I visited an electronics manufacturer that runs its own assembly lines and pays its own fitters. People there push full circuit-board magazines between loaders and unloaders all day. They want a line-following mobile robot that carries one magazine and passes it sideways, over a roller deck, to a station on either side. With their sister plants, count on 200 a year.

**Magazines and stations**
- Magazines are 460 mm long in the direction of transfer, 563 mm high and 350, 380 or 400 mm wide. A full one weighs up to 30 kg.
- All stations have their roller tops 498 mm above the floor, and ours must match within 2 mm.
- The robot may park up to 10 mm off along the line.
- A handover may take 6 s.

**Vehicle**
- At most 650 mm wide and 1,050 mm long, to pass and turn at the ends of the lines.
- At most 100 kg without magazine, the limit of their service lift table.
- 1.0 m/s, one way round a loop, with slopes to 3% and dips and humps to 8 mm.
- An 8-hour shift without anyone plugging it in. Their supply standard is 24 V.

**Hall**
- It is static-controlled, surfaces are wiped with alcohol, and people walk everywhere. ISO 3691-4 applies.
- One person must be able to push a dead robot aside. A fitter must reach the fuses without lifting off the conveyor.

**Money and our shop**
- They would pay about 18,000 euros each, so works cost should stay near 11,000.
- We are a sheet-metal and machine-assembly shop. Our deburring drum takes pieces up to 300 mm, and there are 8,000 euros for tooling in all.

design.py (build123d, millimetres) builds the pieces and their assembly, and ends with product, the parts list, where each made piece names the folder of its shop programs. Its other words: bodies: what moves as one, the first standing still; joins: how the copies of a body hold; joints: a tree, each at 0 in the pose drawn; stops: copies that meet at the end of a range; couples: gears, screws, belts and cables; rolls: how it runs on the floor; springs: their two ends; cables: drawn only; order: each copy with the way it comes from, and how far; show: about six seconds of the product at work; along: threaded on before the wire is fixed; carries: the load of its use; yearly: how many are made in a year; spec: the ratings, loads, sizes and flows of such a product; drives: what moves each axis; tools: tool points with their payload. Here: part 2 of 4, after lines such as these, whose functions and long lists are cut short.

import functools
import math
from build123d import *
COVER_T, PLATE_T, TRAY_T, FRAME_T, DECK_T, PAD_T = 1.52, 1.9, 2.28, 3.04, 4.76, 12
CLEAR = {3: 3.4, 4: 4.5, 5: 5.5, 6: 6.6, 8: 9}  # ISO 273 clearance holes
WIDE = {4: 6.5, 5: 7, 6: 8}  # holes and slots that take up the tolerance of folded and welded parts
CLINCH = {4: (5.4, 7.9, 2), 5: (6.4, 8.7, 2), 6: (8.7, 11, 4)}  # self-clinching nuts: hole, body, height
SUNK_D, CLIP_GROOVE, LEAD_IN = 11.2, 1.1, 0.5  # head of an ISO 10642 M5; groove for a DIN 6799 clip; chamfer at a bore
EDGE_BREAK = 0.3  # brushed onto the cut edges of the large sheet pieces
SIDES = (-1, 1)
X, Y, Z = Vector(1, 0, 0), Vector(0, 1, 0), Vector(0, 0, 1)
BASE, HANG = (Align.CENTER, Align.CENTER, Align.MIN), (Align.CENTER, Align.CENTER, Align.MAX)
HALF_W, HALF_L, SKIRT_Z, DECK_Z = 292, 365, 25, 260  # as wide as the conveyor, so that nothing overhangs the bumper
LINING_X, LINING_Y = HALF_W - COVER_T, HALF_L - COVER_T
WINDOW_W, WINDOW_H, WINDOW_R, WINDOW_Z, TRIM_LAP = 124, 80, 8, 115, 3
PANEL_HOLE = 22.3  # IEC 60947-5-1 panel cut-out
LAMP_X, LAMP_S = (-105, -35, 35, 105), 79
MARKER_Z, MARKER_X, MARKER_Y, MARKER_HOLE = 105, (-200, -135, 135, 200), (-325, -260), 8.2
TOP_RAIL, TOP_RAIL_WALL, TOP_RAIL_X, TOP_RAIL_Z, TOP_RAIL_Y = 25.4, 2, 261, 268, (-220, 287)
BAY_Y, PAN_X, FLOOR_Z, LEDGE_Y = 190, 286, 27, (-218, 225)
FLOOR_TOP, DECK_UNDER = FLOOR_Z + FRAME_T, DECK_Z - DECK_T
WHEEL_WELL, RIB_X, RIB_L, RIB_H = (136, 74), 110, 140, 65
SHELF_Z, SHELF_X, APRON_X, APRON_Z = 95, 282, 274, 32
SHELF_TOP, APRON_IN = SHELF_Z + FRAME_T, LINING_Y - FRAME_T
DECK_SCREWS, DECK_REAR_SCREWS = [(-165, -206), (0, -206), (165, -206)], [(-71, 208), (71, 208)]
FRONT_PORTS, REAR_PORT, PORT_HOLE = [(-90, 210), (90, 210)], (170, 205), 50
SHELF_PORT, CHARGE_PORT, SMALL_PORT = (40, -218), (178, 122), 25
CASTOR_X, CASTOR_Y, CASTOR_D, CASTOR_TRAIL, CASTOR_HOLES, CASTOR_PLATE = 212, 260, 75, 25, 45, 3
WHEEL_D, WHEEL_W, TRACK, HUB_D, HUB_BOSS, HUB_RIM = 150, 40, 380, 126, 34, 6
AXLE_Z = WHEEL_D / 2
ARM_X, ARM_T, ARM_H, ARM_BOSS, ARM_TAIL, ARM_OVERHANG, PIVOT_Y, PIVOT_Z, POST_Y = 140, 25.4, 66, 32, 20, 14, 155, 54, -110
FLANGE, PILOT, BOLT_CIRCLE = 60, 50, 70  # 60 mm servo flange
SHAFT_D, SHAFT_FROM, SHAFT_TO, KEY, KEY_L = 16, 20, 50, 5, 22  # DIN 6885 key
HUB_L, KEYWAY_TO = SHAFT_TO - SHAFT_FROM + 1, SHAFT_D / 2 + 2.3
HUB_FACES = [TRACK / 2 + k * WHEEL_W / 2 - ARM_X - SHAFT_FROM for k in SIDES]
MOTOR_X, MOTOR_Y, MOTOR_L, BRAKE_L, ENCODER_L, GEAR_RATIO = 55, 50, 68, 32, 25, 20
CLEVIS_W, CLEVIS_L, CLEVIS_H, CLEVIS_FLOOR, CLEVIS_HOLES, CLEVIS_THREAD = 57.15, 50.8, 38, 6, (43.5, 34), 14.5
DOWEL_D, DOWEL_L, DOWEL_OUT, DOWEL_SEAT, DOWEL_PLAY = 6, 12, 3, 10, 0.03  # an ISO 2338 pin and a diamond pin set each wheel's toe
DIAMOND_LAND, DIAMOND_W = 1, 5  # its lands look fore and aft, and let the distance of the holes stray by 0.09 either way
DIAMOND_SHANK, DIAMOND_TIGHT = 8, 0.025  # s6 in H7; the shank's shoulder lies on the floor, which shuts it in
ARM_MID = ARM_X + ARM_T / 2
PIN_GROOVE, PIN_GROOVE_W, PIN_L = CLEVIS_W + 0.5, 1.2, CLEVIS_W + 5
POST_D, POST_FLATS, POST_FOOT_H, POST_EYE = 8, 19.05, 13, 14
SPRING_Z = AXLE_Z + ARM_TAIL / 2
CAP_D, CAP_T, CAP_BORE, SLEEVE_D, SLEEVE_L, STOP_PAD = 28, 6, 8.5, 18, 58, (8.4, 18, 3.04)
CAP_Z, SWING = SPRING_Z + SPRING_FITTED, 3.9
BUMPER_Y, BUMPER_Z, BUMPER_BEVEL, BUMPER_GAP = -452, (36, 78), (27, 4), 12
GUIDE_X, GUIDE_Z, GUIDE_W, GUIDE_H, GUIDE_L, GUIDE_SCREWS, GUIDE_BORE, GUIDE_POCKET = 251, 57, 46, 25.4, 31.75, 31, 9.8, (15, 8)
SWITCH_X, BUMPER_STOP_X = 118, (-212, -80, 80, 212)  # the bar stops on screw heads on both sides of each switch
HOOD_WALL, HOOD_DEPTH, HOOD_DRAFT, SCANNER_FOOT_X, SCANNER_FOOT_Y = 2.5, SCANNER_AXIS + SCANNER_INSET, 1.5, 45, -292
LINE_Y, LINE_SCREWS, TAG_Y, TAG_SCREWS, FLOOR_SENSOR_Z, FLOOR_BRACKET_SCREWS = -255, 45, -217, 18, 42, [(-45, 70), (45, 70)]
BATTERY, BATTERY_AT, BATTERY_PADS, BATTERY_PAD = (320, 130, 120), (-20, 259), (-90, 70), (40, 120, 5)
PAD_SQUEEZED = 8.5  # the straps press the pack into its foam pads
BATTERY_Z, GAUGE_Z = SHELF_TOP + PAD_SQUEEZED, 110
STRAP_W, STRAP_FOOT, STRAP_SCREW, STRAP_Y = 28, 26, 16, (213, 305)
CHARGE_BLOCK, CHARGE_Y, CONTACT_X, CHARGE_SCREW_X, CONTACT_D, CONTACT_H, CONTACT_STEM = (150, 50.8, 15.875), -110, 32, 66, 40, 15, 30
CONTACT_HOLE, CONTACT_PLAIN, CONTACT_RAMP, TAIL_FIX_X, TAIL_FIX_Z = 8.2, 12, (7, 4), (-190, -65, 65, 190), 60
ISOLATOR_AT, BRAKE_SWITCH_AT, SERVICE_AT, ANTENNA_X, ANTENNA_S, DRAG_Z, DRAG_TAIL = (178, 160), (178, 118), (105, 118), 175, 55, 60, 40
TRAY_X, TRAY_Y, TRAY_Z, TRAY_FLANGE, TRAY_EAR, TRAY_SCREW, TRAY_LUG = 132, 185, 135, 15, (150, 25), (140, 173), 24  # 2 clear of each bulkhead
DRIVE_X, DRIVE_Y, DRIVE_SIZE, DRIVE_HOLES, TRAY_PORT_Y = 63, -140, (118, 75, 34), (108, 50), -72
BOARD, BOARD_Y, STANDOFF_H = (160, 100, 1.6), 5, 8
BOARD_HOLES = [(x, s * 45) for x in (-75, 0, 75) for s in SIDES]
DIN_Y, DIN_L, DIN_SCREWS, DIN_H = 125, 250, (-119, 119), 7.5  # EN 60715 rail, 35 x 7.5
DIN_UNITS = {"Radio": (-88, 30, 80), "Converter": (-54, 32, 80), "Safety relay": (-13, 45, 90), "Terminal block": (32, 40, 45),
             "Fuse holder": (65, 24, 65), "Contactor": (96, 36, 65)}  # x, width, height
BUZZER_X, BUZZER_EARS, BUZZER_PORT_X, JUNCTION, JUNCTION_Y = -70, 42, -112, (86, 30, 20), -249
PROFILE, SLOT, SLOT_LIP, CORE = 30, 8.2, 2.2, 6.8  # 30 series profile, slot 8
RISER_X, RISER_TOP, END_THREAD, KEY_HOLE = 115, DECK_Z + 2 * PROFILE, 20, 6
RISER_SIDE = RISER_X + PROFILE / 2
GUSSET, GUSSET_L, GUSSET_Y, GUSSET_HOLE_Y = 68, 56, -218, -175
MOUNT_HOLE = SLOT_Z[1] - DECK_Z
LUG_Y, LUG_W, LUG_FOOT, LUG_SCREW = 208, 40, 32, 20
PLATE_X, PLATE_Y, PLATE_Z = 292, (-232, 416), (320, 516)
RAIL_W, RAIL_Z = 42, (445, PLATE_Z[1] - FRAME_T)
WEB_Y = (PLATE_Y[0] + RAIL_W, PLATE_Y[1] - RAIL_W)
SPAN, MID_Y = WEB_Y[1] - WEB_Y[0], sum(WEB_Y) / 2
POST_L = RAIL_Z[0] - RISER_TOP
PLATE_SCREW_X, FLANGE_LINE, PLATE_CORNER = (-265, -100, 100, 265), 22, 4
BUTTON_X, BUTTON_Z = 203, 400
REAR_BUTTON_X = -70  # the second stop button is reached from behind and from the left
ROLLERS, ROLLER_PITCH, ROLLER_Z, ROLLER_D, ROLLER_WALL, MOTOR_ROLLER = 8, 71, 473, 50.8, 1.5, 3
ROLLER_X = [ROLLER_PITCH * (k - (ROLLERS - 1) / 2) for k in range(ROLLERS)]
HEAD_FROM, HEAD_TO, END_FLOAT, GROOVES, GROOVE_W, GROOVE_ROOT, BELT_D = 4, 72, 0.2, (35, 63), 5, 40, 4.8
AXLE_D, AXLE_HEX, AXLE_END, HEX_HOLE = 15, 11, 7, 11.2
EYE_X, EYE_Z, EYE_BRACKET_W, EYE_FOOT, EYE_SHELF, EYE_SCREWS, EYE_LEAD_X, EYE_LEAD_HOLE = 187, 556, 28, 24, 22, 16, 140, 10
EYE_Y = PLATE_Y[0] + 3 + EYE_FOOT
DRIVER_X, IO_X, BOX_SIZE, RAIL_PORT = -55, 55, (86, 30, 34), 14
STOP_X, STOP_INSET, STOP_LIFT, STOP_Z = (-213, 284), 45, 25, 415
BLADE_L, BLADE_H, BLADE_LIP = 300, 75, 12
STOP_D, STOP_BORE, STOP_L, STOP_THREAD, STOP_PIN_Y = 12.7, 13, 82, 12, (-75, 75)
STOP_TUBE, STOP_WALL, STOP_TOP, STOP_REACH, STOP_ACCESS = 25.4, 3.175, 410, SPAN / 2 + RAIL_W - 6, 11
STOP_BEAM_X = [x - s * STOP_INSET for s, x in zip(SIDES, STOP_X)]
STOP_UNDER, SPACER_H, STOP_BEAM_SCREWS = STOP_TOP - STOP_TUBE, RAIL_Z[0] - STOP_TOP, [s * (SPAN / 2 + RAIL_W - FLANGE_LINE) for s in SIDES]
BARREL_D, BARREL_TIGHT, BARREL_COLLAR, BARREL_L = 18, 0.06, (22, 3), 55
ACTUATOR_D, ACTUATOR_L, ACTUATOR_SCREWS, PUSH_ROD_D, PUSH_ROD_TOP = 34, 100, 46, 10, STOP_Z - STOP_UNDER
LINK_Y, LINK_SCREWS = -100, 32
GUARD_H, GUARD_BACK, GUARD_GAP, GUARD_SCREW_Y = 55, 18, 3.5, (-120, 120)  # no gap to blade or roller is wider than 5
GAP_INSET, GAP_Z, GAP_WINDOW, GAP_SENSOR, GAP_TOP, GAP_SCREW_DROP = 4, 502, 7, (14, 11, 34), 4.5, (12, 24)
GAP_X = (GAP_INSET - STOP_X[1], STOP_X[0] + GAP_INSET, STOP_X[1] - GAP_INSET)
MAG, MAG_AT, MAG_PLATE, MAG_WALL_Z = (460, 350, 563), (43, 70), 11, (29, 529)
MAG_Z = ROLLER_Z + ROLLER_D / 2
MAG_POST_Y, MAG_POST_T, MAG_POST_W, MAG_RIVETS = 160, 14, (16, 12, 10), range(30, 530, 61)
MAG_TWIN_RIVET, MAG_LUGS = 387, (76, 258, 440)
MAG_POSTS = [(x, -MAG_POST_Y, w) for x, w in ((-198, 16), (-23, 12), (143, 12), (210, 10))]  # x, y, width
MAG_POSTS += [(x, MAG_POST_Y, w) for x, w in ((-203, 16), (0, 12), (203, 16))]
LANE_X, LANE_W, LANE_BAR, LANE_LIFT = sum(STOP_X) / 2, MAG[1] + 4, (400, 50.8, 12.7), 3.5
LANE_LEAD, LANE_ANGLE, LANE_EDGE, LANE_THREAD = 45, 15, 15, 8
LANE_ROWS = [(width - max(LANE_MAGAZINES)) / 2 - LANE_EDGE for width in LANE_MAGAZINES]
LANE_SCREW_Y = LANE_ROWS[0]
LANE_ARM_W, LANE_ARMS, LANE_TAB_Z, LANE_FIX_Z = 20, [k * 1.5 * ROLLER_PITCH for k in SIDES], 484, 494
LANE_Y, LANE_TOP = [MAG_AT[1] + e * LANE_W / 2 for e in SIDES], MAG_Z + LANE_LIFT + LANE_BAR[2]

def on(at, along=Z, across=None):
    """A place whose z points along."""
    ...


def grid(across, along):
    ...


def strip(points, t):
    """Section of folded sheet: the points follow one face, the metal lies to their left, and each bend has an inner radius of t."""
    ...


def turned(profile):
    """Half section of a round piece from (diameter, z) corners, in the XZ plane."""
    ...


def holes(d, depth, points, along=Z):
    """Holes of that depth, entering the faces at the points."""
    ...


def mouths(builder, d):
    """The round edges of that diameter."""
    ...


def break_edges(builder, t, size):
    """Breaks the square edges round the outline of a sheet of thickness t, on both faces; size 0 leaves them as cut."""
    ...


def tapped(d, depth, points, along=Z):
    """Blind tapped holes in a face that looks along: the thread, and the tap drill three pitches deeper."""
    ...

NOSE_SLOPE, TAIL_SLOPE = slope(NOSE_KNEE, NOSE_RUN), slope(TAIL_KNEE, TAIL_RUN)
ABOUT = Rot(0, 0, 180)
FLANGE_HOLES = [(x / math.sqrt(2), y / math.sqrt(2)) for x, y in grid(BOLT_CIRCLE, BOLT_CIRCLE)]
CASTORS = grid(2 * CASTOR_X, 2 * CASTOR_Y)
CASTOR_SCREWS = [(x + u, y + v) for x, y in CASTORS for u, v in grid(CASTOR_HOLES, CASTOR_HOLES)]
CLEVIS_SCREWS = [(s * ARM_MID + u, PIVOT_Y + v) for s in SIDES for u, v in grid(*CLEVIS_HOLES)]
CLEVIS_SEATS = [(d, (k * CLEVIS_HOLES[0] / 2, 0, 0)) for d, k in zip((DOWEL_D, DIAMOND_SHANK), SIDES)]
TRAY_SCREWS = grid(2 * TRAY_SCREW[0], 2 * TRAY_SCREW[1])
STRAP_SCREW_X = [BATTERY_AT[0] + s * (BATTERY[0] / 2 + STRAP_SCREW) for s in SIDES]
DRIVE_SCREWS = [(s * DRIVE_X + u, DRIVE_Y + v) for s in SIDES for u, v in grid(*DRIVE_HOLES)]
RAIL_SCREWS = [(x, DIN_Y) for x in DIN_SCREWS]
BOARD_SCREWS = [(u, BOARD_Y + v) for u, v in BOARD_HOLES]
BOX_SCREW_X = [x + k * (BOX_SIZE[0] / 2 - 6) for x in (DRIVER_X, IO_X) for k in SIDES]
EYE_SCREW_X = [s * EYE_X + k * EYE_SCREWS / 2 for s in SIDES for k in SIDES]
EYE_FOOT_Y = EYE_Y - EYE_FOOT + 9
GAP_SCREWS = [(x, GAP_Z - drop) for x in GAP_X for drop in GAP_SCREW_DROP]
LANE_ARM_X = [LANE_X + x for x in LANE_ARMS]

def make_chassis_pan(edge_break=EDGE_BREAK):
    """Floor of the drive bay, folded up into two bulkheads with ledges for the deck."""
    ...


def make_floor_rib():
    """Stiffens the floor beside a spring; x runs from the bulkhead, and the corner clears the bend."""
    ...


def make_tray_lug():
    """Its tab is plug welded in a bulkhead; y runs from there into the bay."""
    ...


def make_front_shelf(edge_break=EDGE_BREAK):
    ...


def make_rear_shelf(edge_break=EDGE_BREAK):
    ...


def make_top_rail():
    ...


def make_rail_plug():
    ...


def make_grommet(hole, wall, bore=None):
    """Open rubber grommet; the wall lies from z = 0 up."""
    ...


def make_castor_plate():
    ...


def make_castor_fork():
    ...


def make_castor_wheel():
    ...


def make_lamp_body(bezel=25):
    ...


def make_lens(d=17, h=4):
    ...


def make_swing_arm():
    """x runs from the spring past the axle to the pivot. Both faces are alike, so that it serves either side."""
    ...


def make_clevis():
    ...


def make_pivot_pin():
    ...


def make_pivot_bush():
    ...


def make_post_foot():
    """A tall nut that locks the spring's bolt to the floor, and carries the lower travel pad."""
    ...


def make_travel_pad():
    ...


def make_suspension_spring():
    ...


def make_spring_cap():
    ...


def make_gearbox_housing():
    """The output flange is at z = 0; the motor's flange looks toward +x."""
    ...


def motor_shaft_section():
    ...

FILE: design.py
def motor_section():
    with BuildSketch() as section:
        Rectangle(FLANGE, FLANGE)
        with Locations(*grid(FLANGE, FLANGE)):
            RectangleRounded(23, 23, 5, mode=Mode.SUBTRACT)
    return section.sketch


def make_motor_stator():
    """The flange is at z = 0, the shaft points along +z, and the plug is on top."""
    with BuildPart() as stator:
        extrude(motor_section(), -MOTOR_L)
        with BuildSketch():
            RectangleRounded(FLANGE, FLANGE, 4)
            with Locations(*FLANGE_HOLES):
                Circle(CLEAR[5] / 2, mode=Mode.SUBTRACT)
        extrude(amount=-7)
        Cylinder(PILOT / 2 - 0.015, 3, align=BASE)
        with Locations((12, FLANGE / 2 + 7, 14 - MOTOR_L)):
            Box(16, 16, 24)
        Hole(7.05)
        with Locations((0, 0, -14)):
            Cylinder(16, MOTOR_L - 26, align=HANG, mode=Mode.SUBTRACT)
    return stator.part


def make_motor_rotor():
    end = -MOTOR_L - BRAKE_L - 12
    with BuildPart() as rotor:
        revolve(turned([(0, 5), (14, 5), (14, -14.1), (31, -14.1), (31, 12.1 - MOTOR_L), (14, 12.1 - MOTOR_L), (14, end), (0, end)]), Axis.Z)
        extrude(Plane.XY.offset(5) * motor_shaft_section(), 21)
    return rotor.part


def make_motor_brake():
    """Its springs close it, and only current holds it open."""
    with BuildPart() as brake:
        extrude(motor_section(), -BRAKE_L)
        Hole(7.05)
    return brake.part


def make_motor_encoder():
    with BuildPart() as encoder:
        Cylinder(27, ENCODER_L, align=HANG)
        fillet(encoder.edges().sort_by(Axis.Z)[0], 3)
        with Locations((-12, 32, -ENCODER_L / 2)):
            Box(14, 24, 18)
        Hole(7.05, 13)
    return encoder.part


def make_wheel_hub():
    """The inner face of its boss is z = 0."""
    (a, b), inner = HUB_FACES, HUB_D - 2 * HUB_RIM
    section = turned([(SHAFT_D, 0.5), (SHAFT_D + 1, 0), (HUB_BOSS, 0), (HUB_BOSS, a), (HUB_D, a), (HUB_D, b), (inner, b), (inner, HUB_L), (SHAFT_D, HUB_L)])
    with BuildPart() as hub:
        revolve(section, Axis.Z)
        Box(KEYWAY_TO, KEY, HUB_L, align=(Align.MIN, Align.CENTER, Align.MIN), mode=Mode.SUBTRACT)  # DIN 6885 keyway
    return hub.part


def make_tyre():
    with BuildPart() as tyre:
        Cylinder(WHEEL_D / 2, WHEEL_W)
        fillet(tyre.edges().filter_by(GeomType.CIRCLE), 4)
        Hole(HUB_D / 2)
    return tyre.part


# ---------------------------------------------------------------- Supply and electronics

def make_battery():
    with BuildPart() as battery:
        Box(*BATTERY, align=BASE)
        fillet(battery.edges().filter_by(Axis.Z), 8)
        with Locations((BATTERY[0] / 2, 0, 30)):
            Box(16, 56, 36)
        with Locations(on((BATTERY[0] / 2, 0, GAUGE_Z), X)):
            Cylinder(6, 8, align=BASE)  # M12 socket of the charge gauge
    return battery.part


def make_battery_pad():
    with BuildPart() as pad:
        with BuildSketch():
            RectangleRounded(*BATTERY_PAD)
        extrude(amount=PAD_T)
    return pad.part


def make_battery_strap():
    half, top = BATTERY[0] / 2 + PLATE_T, PAD_SQUEEZED + BATTERY[2]
    foot = BATTERY[0] / 2 + STRAP_FOOT
    section = strip([(-foot, 0), (-half, 0), (-half, top), (half, top), (half, 0), (foot, 0)], PLATE_T)
    with BuildPart() as strap:
        extrude(Plane.XZ * section, STRAP_W / 2, both=True)
        holes(CLEAR[5], PLATE_T, [(x - BATTERY_AT[0], 0, 0) for x in STRAP_SCREW_X])
    return strap.part


def make_charging_block():
    with BuildPart() as block:
        Box(*CHARGE_BLOCK, align=HANG)
        holes(CONTACT_HOLE, CHARGE_BLOCK[2], [(s * CONTACT_X, 0, 0) for s in SIDES])
        chamfer(mouths(block, CONTACT_HOLE).group_by(Axis.Z)[-1], LEAD_IN)
        holes(5, CHARGE_BLOCK[2], [(s * CHARGE_SCREW_X, 0, 0) for s in SIDES])
    return block.part


def make_charging_contact():
    plain, (run, rise) = CONTACT_PLAIN, CONTACT_RAMP
    section = turned([(0, CONTACT_H), (CONTACT_D - 2 * run, CONTACT_H), (CONTACT_D, CONTACT_H - rise), (CONTACT_D, 0), (8, 0), (8, 2.5 - plain),
                      (6.4, 2.5 - plain), (6.4, -plain), (8, -plain), (8, 1 - CONTACT_STEM), (6, -CONTACT_STEM), (0, -CONTACT_STEM)])
    with BuildPart() as contact:
        revolve(section, Axis.Z)
    return contact.part


def make_cable_lug():
    with BuildPart() as lug:
        with BuildSketch():
            Circle(7.5)
            Rectangle(16, 6, align=(Align.MIN, Align.CENTER))
            Circle(4.2, mode=Mode.SUBTRACT)
        extrude(amount=1)
    return lug.part


def make_isolator():
    """Its block lies behind the panel at z = 0, and its neck and key stand out through it."""
    with BuildPart() as isolator:
        Box(40, 44, 50, align=HANG)
        Cylinder(11, 10, align=BASE)
        with Locations((0, 0, 10)):
            Box(6, 20, 12, align=BASE)
    return isolator.part


def make_brake_switch():
    """Its bezel lies on the panel at z = 0, with the key in it."""
    with BuildPart() as switch:
        revolve(turned([(0, -32), (18, -32), (18, -20), (22, -20), (22, 0), (28, 0), (28, 3), (20, 6), (0, 6)]), Axis.Z)
        with Locations((0, 0, 6)):
            Box(2.5, 18, 18, align=BASE)
    return switch.part


def make_service_socket():
    """Its bezel lies on the panel at z = 0, and its keyed mouth takes the plug of a hand charger or a portable pack."""
    with BuildPart() as inlet:
        revolve(turned([(0, -32), (18, -32), (18, -20), (22, -20), (22, 0), (28, 0), (28, 3), (24, 5), (18, 5), (17, 4), (17, -8), (0, -8)]), Axis.Z)
        with Locations((0, 8.5, -8)):
            Box(3, 3, 12, align=BASE)
        holes(2.5, 8, [(x, y, -8) for x, y in grid(7, 7)])
    return inlet.part


def make_antenna():
    with BuildPart() as antenna:
        revolve(turned([(0, -20), (8, -20), (8, -12), (12, -12), (12, 0), (36, 0), (36, 6), (26, 14), (0, 14)]), Axis.Z)
    return antenna.part


def make_drag_strap():
    """Its tail trails on the floor, and leads the static away."""
    section = strip([(BAY_Y + 2, DRAG_Z + 10), (BAY_Y + 2, 18), (BAY_Y + 40, 2), (BAY_Y + 40 + DRAG_TAIL, 2)][::-1], 2)
    with BuildPart() as strap:
        extrude(Plane.YZ * section, 10, both=True)
        holes(CLEAR[5], 2, [(0, BAY_Y, DRAG_Z)], Y)
    return strap.part


def make_electronics_tray():
    """Its sides are folded up, and its four ears lie on the lugs of the bulkheads."""
    high, (ear_x, ear_w) = TRAY_Z + TRAY_FLANGE, TRAY_EAR
    section = strip([(-TRAY_X, high), (-TRAY_X, TRAY_Z), (TRAY_X, TRAY_Z), (TRAY_X, high)], TRAY_T)
    with BuildPart() as tray:
        extrude(Plane.XZ * section, TRAY_Y - ear_w - 3, both=True)
        with BuildSketch(Plane.XY.offset(TRAY_Z)):
            Rectangle(2 * TRAY_X - 4 * TRAY_T, 2 * TRAY_Y)
            with Locations(*[(0, s * (TRAY_Y - ear_w / 2)) for s in SIDES]):
                RectangleRounded(2 * ear_x, ear_w, 3)
        extrude(amount=TRAY_T)
        holes(PORT_HOLE, TRAY_T, [(s * MOTOR_X, TRAY_PORT_Y, TRAY_Z) for s in SIDES])
        holes(CLINCH[4][0], TRAY_T, [(x, y, TRAY_Z) for x, y in DRIVE_SCREWS + RAIL_SCREWS])
        holes(4.2, TRAY_T, [(x, y, TRAY_Z) for x, y in BOARD_SCREWS])
        holes(WIDE[5], TRAY_T, [(x, y, TRAY_Z) for x, y in TRAY_SCREWS])
    return tray.part


def make_servo_drive():
    length, width, height = DRIVE_SIZE
    with BuildPart() as drive:
        Box(length, width, 3, align=BASE)
        Box(length - 22, width, height, align=BASE)
        with Locations((0, width / 2, 16)):
            Box(80, 24, 14)
        with Locations((0, 0, height)):
            with GridLocations(9, 0, 10, 1):
                Box(2, width - 30, 6, align=BASE)
        holes(CLEAR[4], 3, [(x, y, 0) for x, y in grid(*DRIVE_HOLES)])
    return drive.part


def make_controller_board():
    with BuildPart() as board:
        with BuildSketch():
            Rectangle(*BOARD[:2])
            with Locations(*BOARD_HOLES):
                Circle(1.6, mode=Mode.SUBTRACT)
        extrude(amount=BOARD[2])
    return board.part


def make_din_rail():
    with BuildPart() as rail:
        with BuildSketch(Plane.YZ):
            half = [(13.5, 0), (13.5, DIN_H - 1), (17.5, DIN_H - 1), (17.5, DIN_H), (12.5, DIN_H), (12.5, 1)]
            Polygon(*half, *[(-y, z) for y, z in half[::-1]], align=None)
        extrude(amount=DIN_L / 2, both=True)
        holes(CLEAR[4], 1, [(x, 0, 0) for x in DIN_SCREWS])
    return rail.part


def make_din_unit(name):
    """A stepped case whose foot clips over the lips of the rail; its terminals are on the two shoulders."""
    _, width, height = DIN_UNITS[name]
    with BuildPart() as unit:
        with BuildSketch(Plane.YZ):
            half = [(17.5, DIN_H), (17.5, DIN_H - 1), (16.8, DIN_H - 1), (16.8, 4), (40, 4), (40, height - 15), (22, height - 15), (22, height)]
            Polygon(*half, *[(-y, z) for y, z in half[::-1]], align=None)
        extrude(amount=width / 2, both=True)
    return unit.part


def make_buzzer():
    """It sounds into the open space under the tail."""
    with BuildPart() as buzzer:
        with BuildSketch():
            SlotOverall(BUZZER_EARS + 10, 10)
        extrude(amount=2)
        Cylinder(15, 16, align=BASE)
        holes(4, 3, [(0, 0, 16)])
        holes(CLEAR[4], 2, [(k * BUZZER_EARS / 2, 0, 0) for k in SIDES])
    return buzzer.part


# ---------------------------------------------------------------- Riser

def profile_section(cells):
    """Slotted profile, one or two cells of 30 along y."""
    top = PROFILE / 2
    half = [(SLOT / 2, top), (SLOT / 2, top - SLOT_LIP), (SLOT, top - SLOT_LIP), (SLOT, 10.2), (4, 6)]
    centres = [PROFILE * (k - (cells - 1) / 2) for k in range(cells)]
    slots = [Pos(0, y) * Rot(0, 0, a) for y in centres for a in (90, -90)] + [Pos(0, centres[-1]), Pos(0, centres[0]) * ABOUT]
    with BuildSketch() as section:
        RectangleRounded(PROFILE, cells * PROFILE, 2)
        with Locations(*slots):
            Polygon(*half[::-1], *[(-x, y) for x, y in half], align=None, mode=Mode.SUBTRACT)
        with Locations(*[(0, y) for y in centres]):
            Circle(CORE / 2, mode=Mode.SUBTRACT)
        if cells > 1:
            Polygon((4, -9), (8.5, -4.5), (12.6, -4.5), (12.6, 4.5), (8.5, 4.5), (4, 9), (-4, 9), (-8.5, 4.5), (-12.6, 4.5), (-12.6, -4.5), (-8.5, -4.5), (-4, -9),
                    align=None, mode=Mode.SUBTRACT)
    return section.sketch


def make_riser_beam():
    with BuildPart() as beam:
        extrude(profile_section(2), SPAN / 2, both=True)
        holes(8, END_THREAD, [(0, k * PROFILE / 2, s * SPAN / 2) for k in SIDES for s in SIDES])
    return beam.part


def make_riser_tie():
    """The screws' heads lie in its slots, and are turned through the cross holes."""
    with BuildPart() as tie:
        extrude(profile_section(2), RISER_SIDE, both=True)
        holes(KEY_HOLE, PROFILE, [(0, k * PROFILE / 2, s * RISER_X) for k in SIDES for s in SIDES], X)
        holes(KEY_HOLE, PROFILE, [(0, 0, s * RISER_X) for s in SIDES], Y)
    return tie.part


def make_tie_cap():
    """Its pegs are pressed into the profile's cores."""
    with BuildPart() as cap:
        with BuildSketch():
            RectangleRounded(PROFILE, 2 * PROFILE, 2)
        extrude(amount=3)
        with Locations(*[(0, k * PROFILE / 2) for k in SIDES]):
            Cylinder(CORE / 2 + 0.04, 7, align=HANG)
    return cap.part


def make_riser_post():
    with BuildPart() as post:
        extrude(profile_section(1), POST_L / 2, both=True)
        holes(8, END_THREAD, [(0, 0, s * POST_L / 2) for s in SIDES])
    return post.part


def make_slot_nut():
    with BuildPart() as nut:
        with BuildSketch(Plane.XZ):
            Polygon((3.9, 0), (3.9, 1.6), (-3.9, 1.6), (-3.9, 0), (-7.8, 0), (-7.8, -2.4), (-4.8, -5.4), (4.8, -5.4), (7.8, -2.4), (7.8, 0), align=None)
        extrude(amount=10, both=True)
        Hole(3)
    return nut.part


def make_gusset():
    """A triangle on z = 0 with a flange folded up along each short side; x and y start in the corner."""
    gap = 3 * FRAME_T
    flange = strip([(0, GUSSET_L), (0, 0), (gap + 1, 0)], FRAME_T)
    with BuildPart() as gusset:
        with BuildSketch():
            Polygon((gap, gap), (GUSSET, gap), (gap, GUSSET), align=None)
        extrude(amount=FRAME_T, dir=Z)
        leaf = extrude(Plane.XZ.offset(-gap) * flange, GUSSET - gap, dir=Y)
        mirror(leaf, Plane((0, 0, 0), z_dir=(1, -1, 0)))
        holes(WIDE[6], FRAME_T, [(0, MOUNT_HOLE, GUSSET_HOLE_Y - GUSSET_Y)], X)
        holes(WIDE[6], FRAME_T, [(MOUNT_HOLE, 0, GUSSET_HOLE_Y - GUSSET_Y)], Y)
    return gusset.part


def make_riser_lug():
    section = strip([(0, 2 * PROFILE - 3), (0, 0), (LUG_FOOT, 0)], FRAME_T)
    with BuildPart() as lug:
        extrude(Plane.XZ * section, LUG_W / 2, both=True)
        holes(CLEAR[6], FRAME_T, [(0, 0, MOUNT_HOLE)], X)
        holes(WIDE[6] - 0.5, FRAME_T, [(LUG_SCREW, 0, 0)])
    return lug.part


def make_thumb_screw():
    with BuildPart() as screw:
        revolve(turned([(0, -11), (6, -11), (6, 0), (12, 0), (12, 4), (9, 6), (9, 44), (26, 48), (26, 55), (0, 55)]), Axis.Z)
    return screw.part


# ---------------------------------------------------------------- Conveyor

def roller_rail():
    """A channel whose web is on y = 0 and which opens toward -y."""
    low, high = RAIL_Z
    section = strip([(FRAME_T - RAIL_W, low), (0, low), (0, high), (2.5 * FRAME_T - RAIL_W, high)], FRAME_T)
    with BuildPart() as rail:
        extrude(Plane.YZ * section, PLATE_X, both=True)
        with BuildSketch(Plane.XZ):
            with Locations(*[(x, ROLLER_Z) for x in ROLLER_X]):
                RegularPolygon(HEX_HOLE / 2, 6, major_radius=False)
        extrude(amount=FRAME_T, mode=Mode.SUBTRACT)
        holes(CLEAR[8], FRAME_T, [(s * RISER_X, -PROFILE / 2, z) for s in SIDES for z in RAIL_Z])
        holes(CLINCH[5][0], FRAME_T, [(x, FLANGE_LINE - RAIL_W, high) for x in PLATE_SCREW_X])
    return rail.part


def make_front_rail(edge_break=EDGE_BREAK):
    blank, line = roller_rail(), FLANGE_LINE - RAIL_W
    with BuildPart() as rail:
        add(blank)
        holes(CLINCH[5][0], FRAME_T, [(x, line, RAIL_Z[0]) for x in STOP_BEAM_X])
        holes(CLINCH[4][0], FRAME_T, [(x, line, RAIL_Z[0]) for x in BOX_SCREW_X])
        holes(EYE_LEAD_HOLE, FRAME_T, [(s * EYE_LEAD_X, line, RAIL_Z[1]) for s in SIDES])
        holes(RAIL_PORT, FRAME_T, [(k * EYE_LEAD_X, line, RAIL_Z[0]) for k in (-1, 0, 1)])
        holes(CLEAR[5], FRAME_T, [(x, 0, LANE_FIX_Z) for x in LANE_ARM_X], Y)
        holes(GAP_WINDOW, FRAME_T, [(x, 0, GAP_Z) for x in GAP_X], Y)
        holes(3, FRAME_T, [(x, 0, z) for x, z in GAP_SCREWS], Y)
        with BuildSketch(Plane.XY.offset(RAIL_Z[1])):  # notches for the tips of the sensor brackets' screws
            with Locations(*[(s * EYE_X, -RAIL_W) for s in SIDES]):
                RectangleRounded(EYE_BRACKET_W, 2 * (EYE_FOOT_Y - PLATE_Y[0] + 4), 3)
        extrude(amount=-FRAME_T, mode=Mode.SUBTRACT)
        break_edges(rail, FRAME_T, edge_break)
    return rail.part


def make_rear_rail(edge_break=EDGE_BREAK):
    blank = roller_rail()
    with BuildPart() as rail:
        add(blank)
        holes(CLINCH[5][0], FRAME_T, [(-x, FLANGE_LINE - RAIL_W, RAIL_Z[0]) for x in STOP_BEAM_X])
        holes(CLEAR[5], FRAME_T, [(-x, 0, LANE_FIX_Z) for x in LANE_ARM_X], Y)
        break_edges(rail, FRAME_T, edge_break)
    return rail.part


def conveyor_plate():
    """Its face is on y = 0 and looks toward -y; the top is folded over the rail."""
    section = strip([(RAIL_W, PLATE_Z[1]), (0, PLATE_Z[1]), (0, PLATE_Z[0])], FRAME_T)
    with BuildPart() as plate:
        extrude(Plane.YZ * section, PLATE_X, both=True)
        fillet(plate.edges().filter_by(Axis.Y).group_by(Axis.Z)[0], PLATE_CORNER)
        holes(CLEAR[5], FRAME_T, [(x, FLANGE_LINE, PLATE_Z[1]) for x in PLATE_SCREW_X])
    return plate.part


def make_rear_plate(edge_break=EDGE_BREAK):
    blank = conveyor_plate()
    with BuildPart() as plate:
        add(blank)
        holes(PANEL_HOLE, FRAME_T, [(-REAR_BUTTON_X, 0, BUTTON_Z)], Y)
        break_edges(plate, FRAME_T, edge_break)
    return plate.part


def make_front_plate(edge_break=EDGE_BREAK):
    blank = conveyor_plate()
    with BuildPart() as plate:
        add(blank)
        holes(PANEL_HOLE, FRAME_T, [(s * BUTTON_X, 0, BUTTON_Z) for s in SIDES], Y)
        holes(3, FRAME_T, [(x, EYE_FOOT_Y - PLATE_Y[0], PLATE_Z[1]) for x in EYE_SCREW_X])
        holes(EYE_LEAD_HOLE, FRAME_T, [(s * EYE_LEAD_X, FLANGE_LINE, PLATE_Z[1]) for s in SIDES])
        break_edges(plate, FRAME_T, edge_break)
    return plate.part


def belt_grooves():
    """Two at each end of a roller, whose z runs from the front web."""
    with BuildSketch(Plane.XZ) as grooves:
        with Locations(*[(GROOVE_ROOT / 2 + 10, z) for at in GROOVES for z in (at, SPAN - at)]):
            SlotOverall(20, GROOVE_W)
    return grooves.sketch


def axle_hexagon():
    with BuildSketch() as section:
        RegularPolygon(AXLE_HEX / 2, 6, major_radius=False)
    return section.sketch


def make_roller_tube():
    bore, hollow = AXLE_D + 0.1, ROLLER_D - 2 * ROLLER_WALL
    end = [(hollow, HEAD_TO), (bore, HEAD_TO), (bore, HEAD_FROM), (ROLLER_D, HEAD_FROM)]
    with BuildPart() as tube:
        revolve(turned(end + [(d, SPAN - z) for d, z in end[::-1]]), Axis.Z)
        revolve(belt_grooves(), Axis.Z, mode=Mode.SUBTRACT)
    return tube.part


def make_roller_shaft():
    """Its hexagon ends are sprung, and snap into the rails"""
    with BuildPart() as shaft:
        extrude(Plane.XY.offset(-AXLE_END) * axle_hexagon(), SPAN + 2 * AXLE_END)
        chamfer(shaft.edges().filter_by(Plane.XY), LEAD_IN)
        Cylinder(AXLE_D / 2, SPAN, align=BASE)
    return shaft.part


def make_roller_cap():
    """Shields the bearing, and spaces it from the rail."""
    with BuildPart() as cap:
        Cylinder(ROLLER_D / 2, HEAD_FROM - 1, align=BASE)
        Cylinder(AXLE_D / 2 + 2.5, HEAD_FROM - END_FLOAT, align=BASE)
        Hole(AXLE_D / 2)
    return cap.part


def motor_roller_core(play):
    """Shaft, stator and planetary gear, from the front web along z."""
    shaft = AXLE_D + play
    return [(shaft, 0), (shaft, HEAD_TO - play), (44 + play, HEAD_TO - play), (44 + play, 260 + play), (shaft, 260 + play), (shaft, SPAN)]


def make_motor_roller_stator():
    """Both ends are hexagons that lead its torque into the rails; the front one is threaded over its corners."""
    with BuildPart() as stator:
        extrude(axle_hexagon(), -14)
        Cylinder(6, 14, align=HANG, mode=Mode.INTERSECT)
        revolve(turned([(0, 0), *motor_roller_core(0), (0, SPAN)]), Axis.Z)
        extrude(Plane.XY.offset(SPAN) * axle_hexagon(), AXLE_END)
        chamfer(stator.edges().group_by(Axis.Z)[-1], LEAD_IN)
    return stator.part


def make_motor_roller_tube():
    core = motor_roller_core(0.1)
    bore = [(core[0][0], HEAD_FROM), *core[1:4], (44.1, 260.1), (core[0][0], 260.1), (core[0][0], 270), (ROLLER_D - 3, 270), (ROLLER_D - 3, SPAN - HEAD_TO),
            (core[0][0], SPAN - HEAD_TO), (core[0][0], SPAN - HEAD_FROM)]
    with BuildPart() as tube:
        revolve(turned([*dict.fromkeys(bore), (ROLLER_D, SPAN - HEAD_FROM), (ROLLER_D, HEAD_FROM)]), Axis.Z)
        revolve(belt_grooves(), Axis.Z, mode=Mode.SUBTRACT)
    return tube.part

def make_belt():
    """Round belt over two rollers, stretched by a tenth"""
    r = (GROOVE_ROOT + BELT_D) / 2
    with BuildPart() as belt:
        with BuildLine() as path:
            Line((0, r), (ROLLER_PITCH, r))
            ThreePointArc((ROLLER_PITCH, r), (ROLLER_PITCH + r, 0), (ROLLER_PITCH, -r))
            Line((ROLLER_PITCH, -r), (0, -r))
            ThreePointArc((0, -r), (-r, 0), (0, r))
        with BuildSketch(Plane.YZ):
            with Locations((r, 0)):
                Circle(BELT_D / 2)
        sweep(path=path.line)
    return belt.part


def make_light_sensor_bracket():
    high = EYE_Z - PLATE_Z[1] - FRAME_T
    section = strip([(-EYE_FOOT, 0), (FRAME_T, 0), (FRAME_T, high), (EYE_SHELF, high)], FRAME_T)
    with BuildPart() as bracket:
        extrude(Plane.YZ * section, EYE_BRACKET_W / 2, both=True)
        holes(CLEAR[3], FRAME_T, [(k * EYE_SCREWS / 2, EYE_FOOT_Y - EYE_Y, 0) for k in SIDES])
        holes(3, FRAME_T, [(k * EYE_SCREWS / 2, EYE_SHELF - 8, high) for k in SIDES])
    return bracket.part


def make_light_sensor():
    """It lies flat about z = 0, looks along +y and has its M8 socket toward +x."""
    with BuildPart() as sensor:
        with BuildSketch():
            with Locations((7, -4)):
                RectangleRounded(44, 20, 3)
        extrude(amount=5.5, both=True)
        with Locations(on((29, -4, 0), X)):
            Cylinder(4, 18, align=BASE)
        holes(CLEAR[3], 6, [(k * EYE_SCREWS / 2, 0, 0) for k in SIDES])
    return sensor.part


def make_sensor_plug():
    with BuildPart() as plug:
        revolve(turned([(8, 0), (12, 0), (12, 24), (9, 32), (0, 32), (0, 6), (8, 6)]), Axis.Z)
    return plug.part


def make_gap_sensor():
    """Its face lies on y = 0, and it looks along +y from the origin"""
    with BuildPart() as sensor:
        with Locations((0, 0, GAP_TOP)):
            Box(*GAP_SENSOR, align=(Align.CENTER, Align.MAX, Align.MAX))
        fillet(sensor.edges().filter_by(Axis.Y), 1.5)
        holes(GAP_WINDOW - 1, 0.5, [(0, 0, 0)], Y)
        holes(CLEAR[3], GAP_SENSOR[1], [(0, 0, -drop) for drop in GAP_SCREW_DROP], Y)
    return sensor.part


def lane_outline():
    """The guiding face is on y = 0, and falls back toward -y at both ends."""
    (length, width, _), back = LANE_BAR, LANE_LEAD * math.tan(math.radians(LANE_ANGLE))
    half = [(length / 2, -width), (length / 2, -back), (length / 2 - LANE_LEAD, 0)]
    with BuildSketch() as outline:
        Polygon(*half, *[(-x, y) for x, y in half[::-1]], align=None)
    return outline.sketch


def make_lane_guide():
    """Hangs under its two arms at z = 0, clear of the rollers; its acetal is the antistatic grade"""
    with BuildPart() as guide:
        extrude(lane_outline(), LANE_BAR[2], dir=-Z)
        tapped(4, LANE_THREAD, [(x, y, 0) for x in LANE_ARMS for y in LANE_ROWS])
    return guide.part


def lane_arm(to_lane):
    """Its tab lies on a rail's web at y = 0, and it reaches along +y over the guide"""
    screw, top = to_lane + LANE_SCREW_Y, LANE_TOP + FRAME_T
    section = strip([(screw + 8, top), (0, top), (0, LANE_TAB_Z)], FRAME_T)
    with BuildPart() as arm:
        extrude(Plane.YZ * section, LANE_ARM_W / 2, both=True)
        fillet(arm.edges().filter_by(Axis.Z).group_by(Axis.Y)[-1] + arm.edges().filter_by(Axis.Y).group_by(Axis.Z)[0], 3)
        holes(CLEAR[4], FRAME_T, [(0, screw, top)])
        holes(CLINCH[5][0], FRAME_T, [(0, 0, LANE_FIX_Z)], Y)
    return arm.part


def make_front_lane_arm():
    return lane_arm(LANE_Y[0] - WEB_Y[0])


def make_rear_lane_arm():
    return lane_arm(WEB_Y[1] - LANE_Y[1])


def make_stop_beam():
    """Square tube along y; the end screws clamp its top wall, and are reached through the bottom one"""
    wall = (STOP_TUBE - STOP_WALL) / 2
    with BuildPart() as beam:
        with BuildSketch(Plane.XZ):
            Rectangle(STOP_TUBE, STOP_TUBE)
            Rectangle(STOP_TUBE - 2 * STOP_WALL, STOP_TUBE - 2 * STOP_WALL, mode=Mode.SUBTRACT)
        extrude(amount=STOP_REACH, both=True)
        holes(BARREL_D, STOP_TUBE, [(0, y, 0) for y in STOP_PIN_Y])
        holes(PUSH_ROD_D + 2, STOP_TUBE, [(0, 0, 0)])
        holes(4, STOP_WALL, [(0, k * ACTUATOR_SCREWS / 2, -wall) for k in SIDES])
        holes(4, STOP_WALL, [(0, y, wall) for y in GUARD_SCREW_Y])
        holes(CLEAR[5], STOP_WALL, [(0, y, wall) for y in STOP_BEAM_SCREWS])
        holes(STOP_ACCESS, STOP_WALL, [(0, y, -wall) for y in STOP_BEAM_SCREWS])
        holes(3, STOP_WALL, [(0, LINK_Y - MID_Y + k * LINK_SCREWS / 2, -wall) for k in SIDES])
    return beam.part


def make_stop_spacer():
    """Hangs a stop beam low enough for the blade's foot to rise under the rollers"""
    with BuildPart() as spacer:
        Box(STOP_TUBE, STOP_TUBE, SPACER_H, align=BASE)
        Hole(CLEAR[5] / 2)
    return spacer.part


def make_stop_barrel():
    """Pressed through both walls of the beam, it leads the magazine's knock past the actuator"""
    (collar, thick), seat, tail = BARREL_COLLAR, BARREL_D + BARREL_TIGHT, BARREL_D - 1
    section = turned([(STOP_BORE, -BARREL_L), (tail - 1, -BARREL_L), (tail, 0.5 - BARREL_L), (tail, -STOP_TUBE - 2), (seat, -STOP_TUBE), (seat, 0), (collar, 0),
                      (collar, thick), (STOP_BORE + 2 * LEAD_IN, thick), (STOP_BORE, thick - LEAD_IN)])
    with BuildPart() as barrel:
        revolve(section, Axis.Z)
    return barrel.part


def make_stop_pin():
    """Hangs from the blade's foot at z = 0, and guides it"""
    with BuildPart() as pin:
        Cylinder(STOP_D / 2, STOP_L, align=HANG)
        chamfer(pin.edges().filter_by(GeomType.CIRCLE), LEAD_IN)
        tapped(6, STOP_THREAD, [(0, 0, 0)])
    return pin.part


def make_stop_blade():
    """An angle along y: its foot lies on z = 0, over the pins and the actuator's rod"""
    back = -STOP_INSET - FRAME_T / 2
    section = strip([(back, BLADE_H), (back, 0), (BLADE_LIP, 0)], FRAME_T)
    with BuildPart() as blade:
        extrude(Plane.XZ * section, BLADE_L / 2, both=True)
        fillet(blade.edges().filter_by(Axis.X).group_by(Axis.Z)[-1], 6)
        holes(CLEAR[6], FRAME_T, [(0, y, 0) for y in (*STOP_PIN_Y, 0)])
    return blade.part


def make_stop_guard():
    """A trough on the beam, at z = 0, that shuts the blade's foot in on all sides; the roller over it is its lid"""
    t, roller = COVER_T, (STOP_BEAM_X[1] - ROLLER_X[-1], 0, ROLLER_Z - STOP_TOP)
    front, back, end = -STOP_INSET - FRAME_T / 2 - GUARD_GAP - t, GUARD_BACK + t, BLADE_L / 2 + GUARD_GAP + t
    sides = strip([(front, GUARD_H), (front, 0), (back, 0), (back, GUARD_H)], t)
    ends = strip([(-end, GUARD_H), (-end, 0), (end, 0), (end, GUARD_H)], t)
    with BuildPart() as guard:
        extrude(Plane.YZ.offset(front + 2 * t) * ends, back - front - 4 * t, dir=X)
        holes(ROLLER_D + 2 * GUARD_GAP, 2 * end, [roller], Y)
        extrude(Plane.XZ * sides, end - 2 * t, both=True)
        holes(BARREL_COLLAR[0] + 1, t, [(0, y, 0) for y in STOP_PIN_Y])
        holes(PUSH_ROD_D + 2, t, [(0, 0, 0)])
        holes(CLEAR[4], t, [(0, y, 0) for y in GUARD_SCREW_Y])
    return guard.part


def make_stop_actuator():
    """Its flange is at z = 0; motor, screw and both end switches are inside"""
    bore = PUSH_ROD_D + 0.1
    section = turned([(bore, 0), (ACTUATOR_D, 0), (ACTUATOR_D, -ACTUATOR_L), (0, -ACTUATOR_L), (0, -60), (16.1, -60), (16.1, STOP_LIFT - 40), (bore, STOP_LIFT - 40)])
    with BuildPart() as actuator:
        with BuildSketch():
            RectangleRounded(STOP_TUBE, ACTUATOR_SCREWS + 12, 4)
        extrude(amount=-4)
        Hole(bore / 2)
        holes(CLEAR[4], 4, [(0, k * ACTUATOR_SCREWS / 2, 0) for k in SIDES])
        revolve(section, Axis.Z)
    return actuator.part


def make_actuator_rod():
    with BuildPart() as rod:
        revolve(turned([(0, -60), (16, -60), (16, -40), (PUSH_ROD_D, -40), (PUSH_ROD_D, PUSH_ROD_TOP), (0, PUSH_ROD_TOP)]), Axis.Z)
        holes(6, STOP_THREAD, [(0, 0, PUSH_ROD_TOP)])
    return rod.part


def make_box(length, width, height, screw=4):
    """A small case that hangs by two ears."""
    with BuildPart() as box:
        Box(length, width, 3, align=HANG)
        Box(length - 24, width, height, align=HANG)
        holes(CLEAR[screw], 3, [(k * (length / 2 - 6), 0, 0) for k in SIDES])
    return box.part


# ---------------------------------------------------------------- Magazine

def rivet_section(length):
    """A shank along z with a sunk head at its end."""
    return turned([(0, 0), (3, 0), (3, length - 1.5), (6, length), (0, length)])


@functools.cache
def make_magazine_post(width):
    length = MAG[2] - 2 * MAG_PLATE
    end_screw, rivet = revolve(rivet_section(MAG_PLATE - 2), Axis.Z), revolve(rivet_section(4), Axis.Z)
    with BuildPart() as post:
        Box(width, MAG_POST_T, length, align=BASE)
        with Locations(on((0, 0, 0), -Z), on((0, 0, length))):
            add(end_screw)
        if width > min(MAG_POST_W):  # the thinnest stands free of the wall
            with Locations(*[on((0, -MAG_POST_T / 2, z), -Y) for z in (*MAG_RIVETS, MAG_TWIN_RIVET)]):
                Cone(2.8, 1.6, 1.2, align=BASE)
            with Locations(*[on((0, MAG_POST_T / 2, z), Y) for z in MAG_RIVETS[::4]]):
                add(rivet)
    return post.part


def magazine_posts(width):
    return [on((x, y, MAG_PLATE), Z, X * (1 if y < 0 else -1)) for x, y, w in MAG_POSTS if w == width]


def make_magazine_plate(top):
    outer, inward = (MAG[2], -1) if top else (0, 1)
    posts = [place * make_magazine_post(width) for width in MAG_POST_W for place in magazine_posts(width)]
    with BuildPart() as plate:
        with BuildSketch(Plane.XY.offset(outer)):
            RectangleRounded(*MAG[:2], 5)
            with Locations((0, -72), (0, 92)):
                RectangleRounded(125, 75, 10, mode=Mode.SUBTRACT)
            with Locations((-148, 0), (148, 0)):
                SlotOverall(280, 10, rotation=90, mode=Mode.SUBTRACT)
        extrude(amount=inward * MAG_PLATE)
        with BuildSketch(Plane.XY.offset(outer)):
            with Locations((-148, 0), (148, 0)):
                RectangleRounded(44, 300, 4)
            with Locations(*[(s * x, 0) for s in SIDES for x in (95, 200)]):
                RectangleRounded(30, 250, 4)
            with Locations((0, 10)):
                RectangleRounded(125, 60, 4)
        extrude(amount=inward * 2, mode=Mode.SUBTRACT)
        add(posts, mode=Mode.SUBTRACT)
    return plate.part


def make_magazine_wall(side, left, right):
    """The slotted wall at the front (-1) or the rear (1), with three lugs on each edge."""
    low, high, back = *MAG_WALL_Z, MAG_POST_Y - MAG_POST_T / 2
    posts = [place * make_magazine_post(width) for width in MAG_POST_W for place in magazine_posts(width)]
    with BuildPart() as wall:
        with BuildSketch(Plane.YZ.offset(left)):
            with Locations((side * (back - 4), (low + high) / 2)):
                Rectangle(8, high - low)
            with Locations(*[(side * (back - 8), 34 + 10 * k) for k in range(50)]):
                Rectangle(6, 5, mode=Mode.SUBTRACT)
        extrude(amount=right - left)
        with Locations(*[(x, side * (back - 2.5), z) for x in (left, right) for z in MAG_LUGS]):
            Box(8, 5, 9)
        add(posts, mode=Mode.SUBTRACT)
    return wall.part


# ---------------------------------------------------------------- Standard parts

def make_screw(kind, d, length):
    """ISO 7380 button, ISO 4762 cap, ISO 10642 countersunk or ISO 4017 hexagon head."""
    key = {3: 2, 4: 2.5, 5: 3, 6: 4, 8: 5}[d]
    tip = [(0, -length), (d - 1, -length), (d, 0.5 - length)]
    with BuildPart() as screw:
        if kind == "ISO7380":
            across, top = {3: 5.7, 4: 7.6, 5: 9.5, 6: 10.5, 8: 14}[d], 0.55 * d
            revolve(turned(tip + [(d, 0), (across, 0), (across, 0.15 * top), (0.9 * across, 0.4 * top), (0.7 * across, 0.75 * top), (0.42 * across, top), (0, top)]),
                    Axis.Z)
        elif kind == "ISO4762":
            across, top = {3: 5.5, 4: 7, 5: 8.5, 6: 10, 8: 13}[d], d
            revolve(turned(tip + [(d, 0), (across, 0), (across, top), (0, top)]), Axis.Z)
        elif kind == "ISO10642":
            top = 0
            revolve(turned(tip + [(d, -0.62 * d), (2.24 * d, 0), (0, 0)]), Axis.Z)
        else:
            revolve(turned(tip + [(d, 0), (0, 0)]), Axis.Z)
            with BuildSketch():
                RegularPolygon({6: 10, 8: 13}[d] / 2, 6, major_radius=False)
            extrude(amount={6: 4, 8: 5.3}[d])
        if kind != "ISO4017":
            with BuildSketch(Plane.XY.offset(top)):
                RegularPolygon(key / 2, 6, major_radius=False)
            extrude(amount=-0.35 * d, mode=Mode.SUBTRACT)
    return screw.part


def make_nut(d, flats, height):
    with BuildPart() as nut:
        with BuildSketch():
            RegularPolygon(flats / 2, 6, major_radius=False)
            Circle(d / 2, mode=Mode.SUBTRACT)
        extrude(amount=height)
    return nut.part


def make_lock_nut():
    nut = make_nut(8, 13, 6.8)
    with BuildPart() as lock_nut:
        add(nut)
        revolve(turned([(8, 6.8), (12.2, 6.8), (10.4, 9.2), (8, 9.2)]), Axis.Z)
    return lock_nut.part


def make_ring(bore, outside, height):
    with BuildPart() as ring:
        Cylinder(outside / 2, height, align=BASE)
        Hole(bore / 2)
    return ring.part


def make_dowel():
    with BuildPart() as dowel:
        Cylinder(DOWEL_D / 2, DOWEL_L, align=BASE)
        chamfer(dowel.edges().filter_by(GeomType.CIRCLE), 0.6)
    return dowel.part


def make_diamond_pin():
    """Its small head is relieved to two lands that look along y"""
    shank, half = DIAMOND_SHANK + DIAMOND_TIGHT, [(DIAMOND_LAND / 2, -DOWEL_D / 2), (DIAMOND_W / 2, 0), (DIAMOND_LAND / 2, DOWEL_D / 2)]
    section = turned([(0, 0), (DOWEL_D - 2 * LEAD_IN, 0), (DOWEL_D, LEAD_IN), (DOWEL_D, DOWEL_OUT), (shank, DOWEL_OUT), (shank, DOWEL_L - LEAD_IN),
                      (shank - 2 * LEAD_IN, DOWEL_L), (0, DOWEL_L)])
    with BuildPart() as pin:
        revolve(section, Axis.Z)
        with BuildSketch():
            Circle(DOWEL_D)
            Polygon(*half, *[(-x, -y) for x, y in half], align=None, mode=Mode.SUBTRACT)
        extrude(amount=DOWEL_OUT, mode=Mode.SUBTRACT)
    return pin.part


def make_clinch_nut(d):
    hole, body, height = CLINCH[d]
    with BuildPart() as nut:
        revolve(turned([(d, -0.9), (hole, -0.9), (hole, 0), (body, 0), (body, height), (d, height)]), Axis.Z)
    return nut.part


def make_clip(groove, outside, thickness):
    """DIN 6799, open toward +x."""
    with BuildPart() as clip:
        with BuildSketch():
            Circle(outside / 2)
            Circle(groove / 2, mode=Mode.SUBTRACT)
            Rectangle(outside, 0.82 * groove, align=(Align.MIN, Align.CENTER), mode=Mode.SUBTRACT)
        extrude(amount=thickness)
    return clip.part


# ---------------------------------------------------------------- Places

def axle(s, z=0, x=0, y=0):
    """A place in a drive module: z outward from the gearbox's flange, x toward the rear."""
    return on((s * ARM_X, 0, AXLE_Z), s * X, Y) * Pos(x, y, z)


def motor(s, z=0, x=0, y=0):
    return on((s * MOTOR_X, MOTOR_Y, AXLE_Z), -Y) * Pos(x, y, z)


def roller_end(x, s, z=0):
    """A place on a roller's axis, z inward from the front (-1) or the rear (1) web."""
    return on((x, WEB_Y[s > 0], ROLLER_Z), -s * Y) * Pos(0, 0, z)


def lamp(x, z=0):
    return NOSE_SLOPE.location * Pos(x, LAMP_S, z)


def button(s, z=0):
    return on((s * BUTTON_X, PLATE_Y[0], BUTTON_Z), -Y) * Pos(0, 0, z)


def eye(s, z=0):
    return on((s * EYE_X, EYE_Y + EYE_SHELF - 8, EYE_Z + 5.5), -s * Z, -s * X) * Pos(0, 0, z)


FLIP = Rot(180, 0, 0)
ANTENNA = ABOUT * TAIL_SLOPE.location * Pos(-ANTENNA_X, ANTENNA_S, 0)
ISOLATOR = on((ISOLATOR_AT[0], LINING_Y, ISOLATOR_AT[1]), Y)
BRAKE_SWITCH = on((BRAKE_SWITCH_AT[0], HALF_L, BRAKE_SWITCH_AT[1]), Y)
SERVICE = on((SERVICE_AT[0], HALF_L, SERVICE_AT[1]), Y)
STOP_BUTTONS = [button(1), on((REAR_BUTTON_X, PLATE_Y[1], BUTTON_Z), Y)]
LUGS = [on((s * CONTACT_X, CHARGE_Y, FLOOR_TOP + CHARGE_BLOCK[2] + 6.8), Z, Y) for s in SIDES]
HOOD = on((0, -LINING_Y, WINDOW_Z), -Y)
MARKERS = [on((x, -HALF_L, MARKER_Z), -Y) for x in MARKER_X] + [on((s * HALF_W, y, MARKER_Z), s * X) for s in SIDES for y in MARKER_Y]
PANEL_SEATS = [lamp(x, -COVER_T) for x in LAMP_X] + [button(s, -FRAME_T) for s in SIDES] + [ISOLATOR * Pos(0, 0, COVER_T) * FLIP, BRAKE_SWITCH * Pos(0, 0, -COVER_T)]
PANEL_SEATS += [SERVICE * Pos(0, 0, -COVER_T), STOP_BUTTONS[1] * Pos(0, 0, -FRAME_T)]
BUMPER_MID = sum(BUMPER_Z) / 2
STOP_UP = (0, STOP_LIFT)
BLADES = [on((x, MID_Y, STOP_Z + up), Z, -s * X) for s, x, up in zip(SIDES, STOP_BEAM_X, STOP_UP)]
GUARDS = [on((x, MID_Y, STOP_TOP), Z, -s * X) for s, x in zip(SIDES, STOP_BEAM_X)]
LANE_GUIDES = [on((LANE_X, y, LANE_TOP), Z, -e * X) for e, y in zip(SIDES, LANE_Y)]
LANE_FIXES = [on((x, y, LANE_FIX_Z), -e * Y) for e, y in zip(SIDES, WEB_Y) for x in LANE_ARM_X]
MAGAZINE = Pos(*MAG_AT, MAG_Z)
LINE_AT = [WEB_Y[0] + FLANGE_LINE - RAIL_W, WEB_Y[1] - FLANGE_LINE + RAIL_W]
CLEVISES = [on((s * ARM_MID, PIVOT_Y, FLOOR_TOP), Z, s * X) for s in SIDES]
DOWELS, DIAMOND_PINS = [[place * Pos(at) * Pos(0, 0, -DOWEL_OUT) for place in CLEVISES] for _, at in CLEVIS_SEATS]
PIN_X = ARM_MID + CLEVIS_W / 2
TOP_RAILS = [(s * (TOP_RAIL_X + TOP_RAIL / 2), TOP_RAIL_Z - TOP_RAIL / 2) for s in SIDES]
SHELF_NUTS = [(s * SCANNER_FOOT_X, SCANNER_FOOT_Y) for s in SIDES] + [(x, y) for x in STRAP_SCREW_X for y in STRAP_Y]
PORTS = [on((x, -BAY_Y, z), Y) for x, z in FRONT_PORTS] + [on((REAR_PORT[0], BAY_Y, REAR_PORT[1]), -Y)]
RISER_BOLTS = [Pos(s * (RISER_SIDE + x), y, DECK_Z + FRAME_T + washer) for x, y, washer in ((MOUNT_HOLE, GUSSET_HOLE_Y, 1.6), (LUG_SCREW, LUG_Y, 0)) for s in SIDES]

if __name__ == "__main__":
    button_lengths = {3: [6], 4: [6, 8, 10, 12], 5: [8, 10, 12, 16, 20, 35, 45], 6: [10, 12, 16], 8: [20]}
    button_screw = {(d, length): make_screw("ISO7380", d, length) for d, lengths in button_lengths.items() for length in lengths}
    cap_screw = {size: make_screw("ISO4762", *size) for size in [(3, 6), (3, 14), (5, 16)]}
    sunk_screw = {size: make_screw("ISO10642", *size) for size in [(5, 12), (5, 16)]}
    clinch = {d: make_clinch_nut(d) for d in CLINCH}
    hex_bolt, m12_nut, m8_thin_nut, panel_nut = make_screw("ISO4017", 6, 16), make_nut(12, 18, 6), make_nut(8, 13, 4), make_nut(22, 25, 4)
    m6_washer, lamp_body, lens = make_ring(6.4, 18, 1.6), make_lamp_body(), make_lens()

    def copies(piece, places):
        return [place * piece for place in places]

    assembly = Compound(children=[
        Location() * make_chassis_pan(),  # Chassis pan-1
        Location() * make_front_shelf(),  # Front shelf-1
        Location() * make_rear_shelf(),  # Rear shelf-1
        *copies(make_floor_rib(), [on((s * RIB_X - FRAME_T / 2, FRAME_T - BAY_Y, FLOOR_TOP), X, Y) for s in SIDES]),  # Floor rib
        *copies(make_tray_lug(), [on((x, e * (BAY_Y - FRAME_T), TRAY_Z - FRAME_T), Z, -e * X) for (x, _), e in zip(TRAY_SCREWS, 2 * SIDES)]),  # Tray lug
        *copies(make_top_rail(), [on((x, TOP_RAIL_Y[0], z), Y) for x, z in TOP_RAILS]),  # Top rail
        *copies(make_rail_plug(), [on((x, y, z), e * Y) for e, y in zip(SIDES, TOP_RAIL_Y) for x, z in TOP_RAILS]),  # Rail plug
        *copies(clinch[6], [Pos(x, y, SHELF_TOP) for x, y in CASTOR_SCREWS]),  # Castor nut
        *copies(clinch[5], [on((x, y, DECK_UNDER - FRAME_T), -Z) for x, y in DECK_SCREWS + DECK_REAR_SCREWS]),  # Ledge nut
        *copies(clinch[6], [on((s * (RISER_SIDE + LUG_SCREW), LUG_Y, DECK_UNDER - FRAME_T), -Z) for s in SIDES]),  # Lug nut
        *copies(clinch[5], [on((x, FRAME_T - BAY_Y, z), Y) for x, z in FLOOR_BRACKET_SCREWS] + [on((0, BAY_Y - FRAME_T, DRAG_Z), -Y)]),  # Bulkhead nut
        *copies(clinch[5], [on((x, y, SHELF_Z), -Z) for x, y in SHELF_NUTS]),  # Shelf nut
        *copies(clinch[5], [on((x, APRON_IN, TAIL_FIX_Z), -Y) for x in TAIL_FIX_X] + [on((x, -APRON_IN, GUIDE_Z), Y) for x in BUMPER_STOP_X]),  # Apron nut
        *copies(make_grommet(PORT_HOLE, FRAME_T), PORTS),  # Bulkhead grommet
        *copies(make_grommet(SMALL_PORT, FRAME_T), [Pos(s * SHELF_PORT[0], SHELF_PORT[1], SHELF_Z) for s in SIDES]
                + [on((CHARGE_PORT[0], BAY_Y, CHARGE_PORT[1]), -Y)]),  # Shelf grommet

        *copies(make_castor_plate(), [Pos(x, y, SHELF_Z) for x, y in CASTORS]),  # Castor plate
        *copies(make_castor_fork(), [Pos(x, y, SHELF_Z) for x, y in CASTORS]),  # Castor fork
        *copies(make_castor_wheel(), [on((x, y + CASTOR_TRAIL, CASTOR_D / 2), X) for x, y in CASTORS]),  # Castor wheel
        *copies(button_screw[6, 12], [on((x, y, SHELF_Z - CASTOR_PLATE), -Z) for x, y in CASTOR_SCREWS]),  # Castor screw

        *copies(make_clevis(), CLEVISES),  # Clevis
        *copies(button_screw[6, 16], [on((x, y, FLOOR_Z), -Z) for x, y in CLEVIS_SCREWS]),  # Clevis screw
        *copies(make_dowel(), DOWELS),  # Clevis dowel
        *copies(make_diamond_pin(), DIAMOND_PINS),  # Clevis diamond pin
        *copies(make_pivot_pin(), [on((s * PIN_X, PIVOT_Y, PIVOT_Z), s * X) for s in SIDES]),  # Pivot pin
        *copies(make_clip(9, 18.5, 1.1), [on((s * (PIN_X - PIN_GROOVE), PIVOT_Y, PIVOT_Z), -s * X, -Z) for s in SIDES]),  # Pivot clip
        *copies(make_swing_arm(), [on((s * ARM_MID - ARM_T / 2, 0, AXLE_Z), X) for s in SIDES]),  # Swing arm
        *copies(make_pivot_bush(), [on((s * (ARM_MID + k * ARM_T / 2), PIVOT_Y, PIVOT_Z), s * k * X) for s in SIDES for k in SIDES]),  # Pivot bush
        *copies(make_post_foot(), [Pos(s * ARM_MID, POST_Y, FLOOR_TOP) for s in SIDES]),  # Post foot
        *copies(make_screw("ISO4017", POST_D, 160), [on((s * ARM_MID, POST_Y, FLOOR_Z), -Z) for s in SIDES]),  # Spring post
        *copies(make_travel_pad(), [Pos(s * ARM_MID, POST_Y, z) for z in (FLOOR_TOP + POST_FOOT_H, CAP_Z - SLEEVE_L - STOP_PAD[2]) for s in SIDES]),  # Travel pad
        *copies(make_suspension_spring(), [Pos(s * ARM_MID, POST_Y, SPRING_Z) for s in SIDES]),  # Suspension spring
        *copies(make_spring_cap(), [Pos(s * ARM_MID, POST_Y, CAP_Z) for s in SIDES]),  # Spring cap
        *copies(make_lock_nut(), [Pos(s * ARM_MID, POST_Y, CAP_Z + CAP_T) for s in SIDES]),  # Preload nut
        *copies(make_gearbox_housing(), [axle(s) for s in SIDES]),  # Gearbox housing
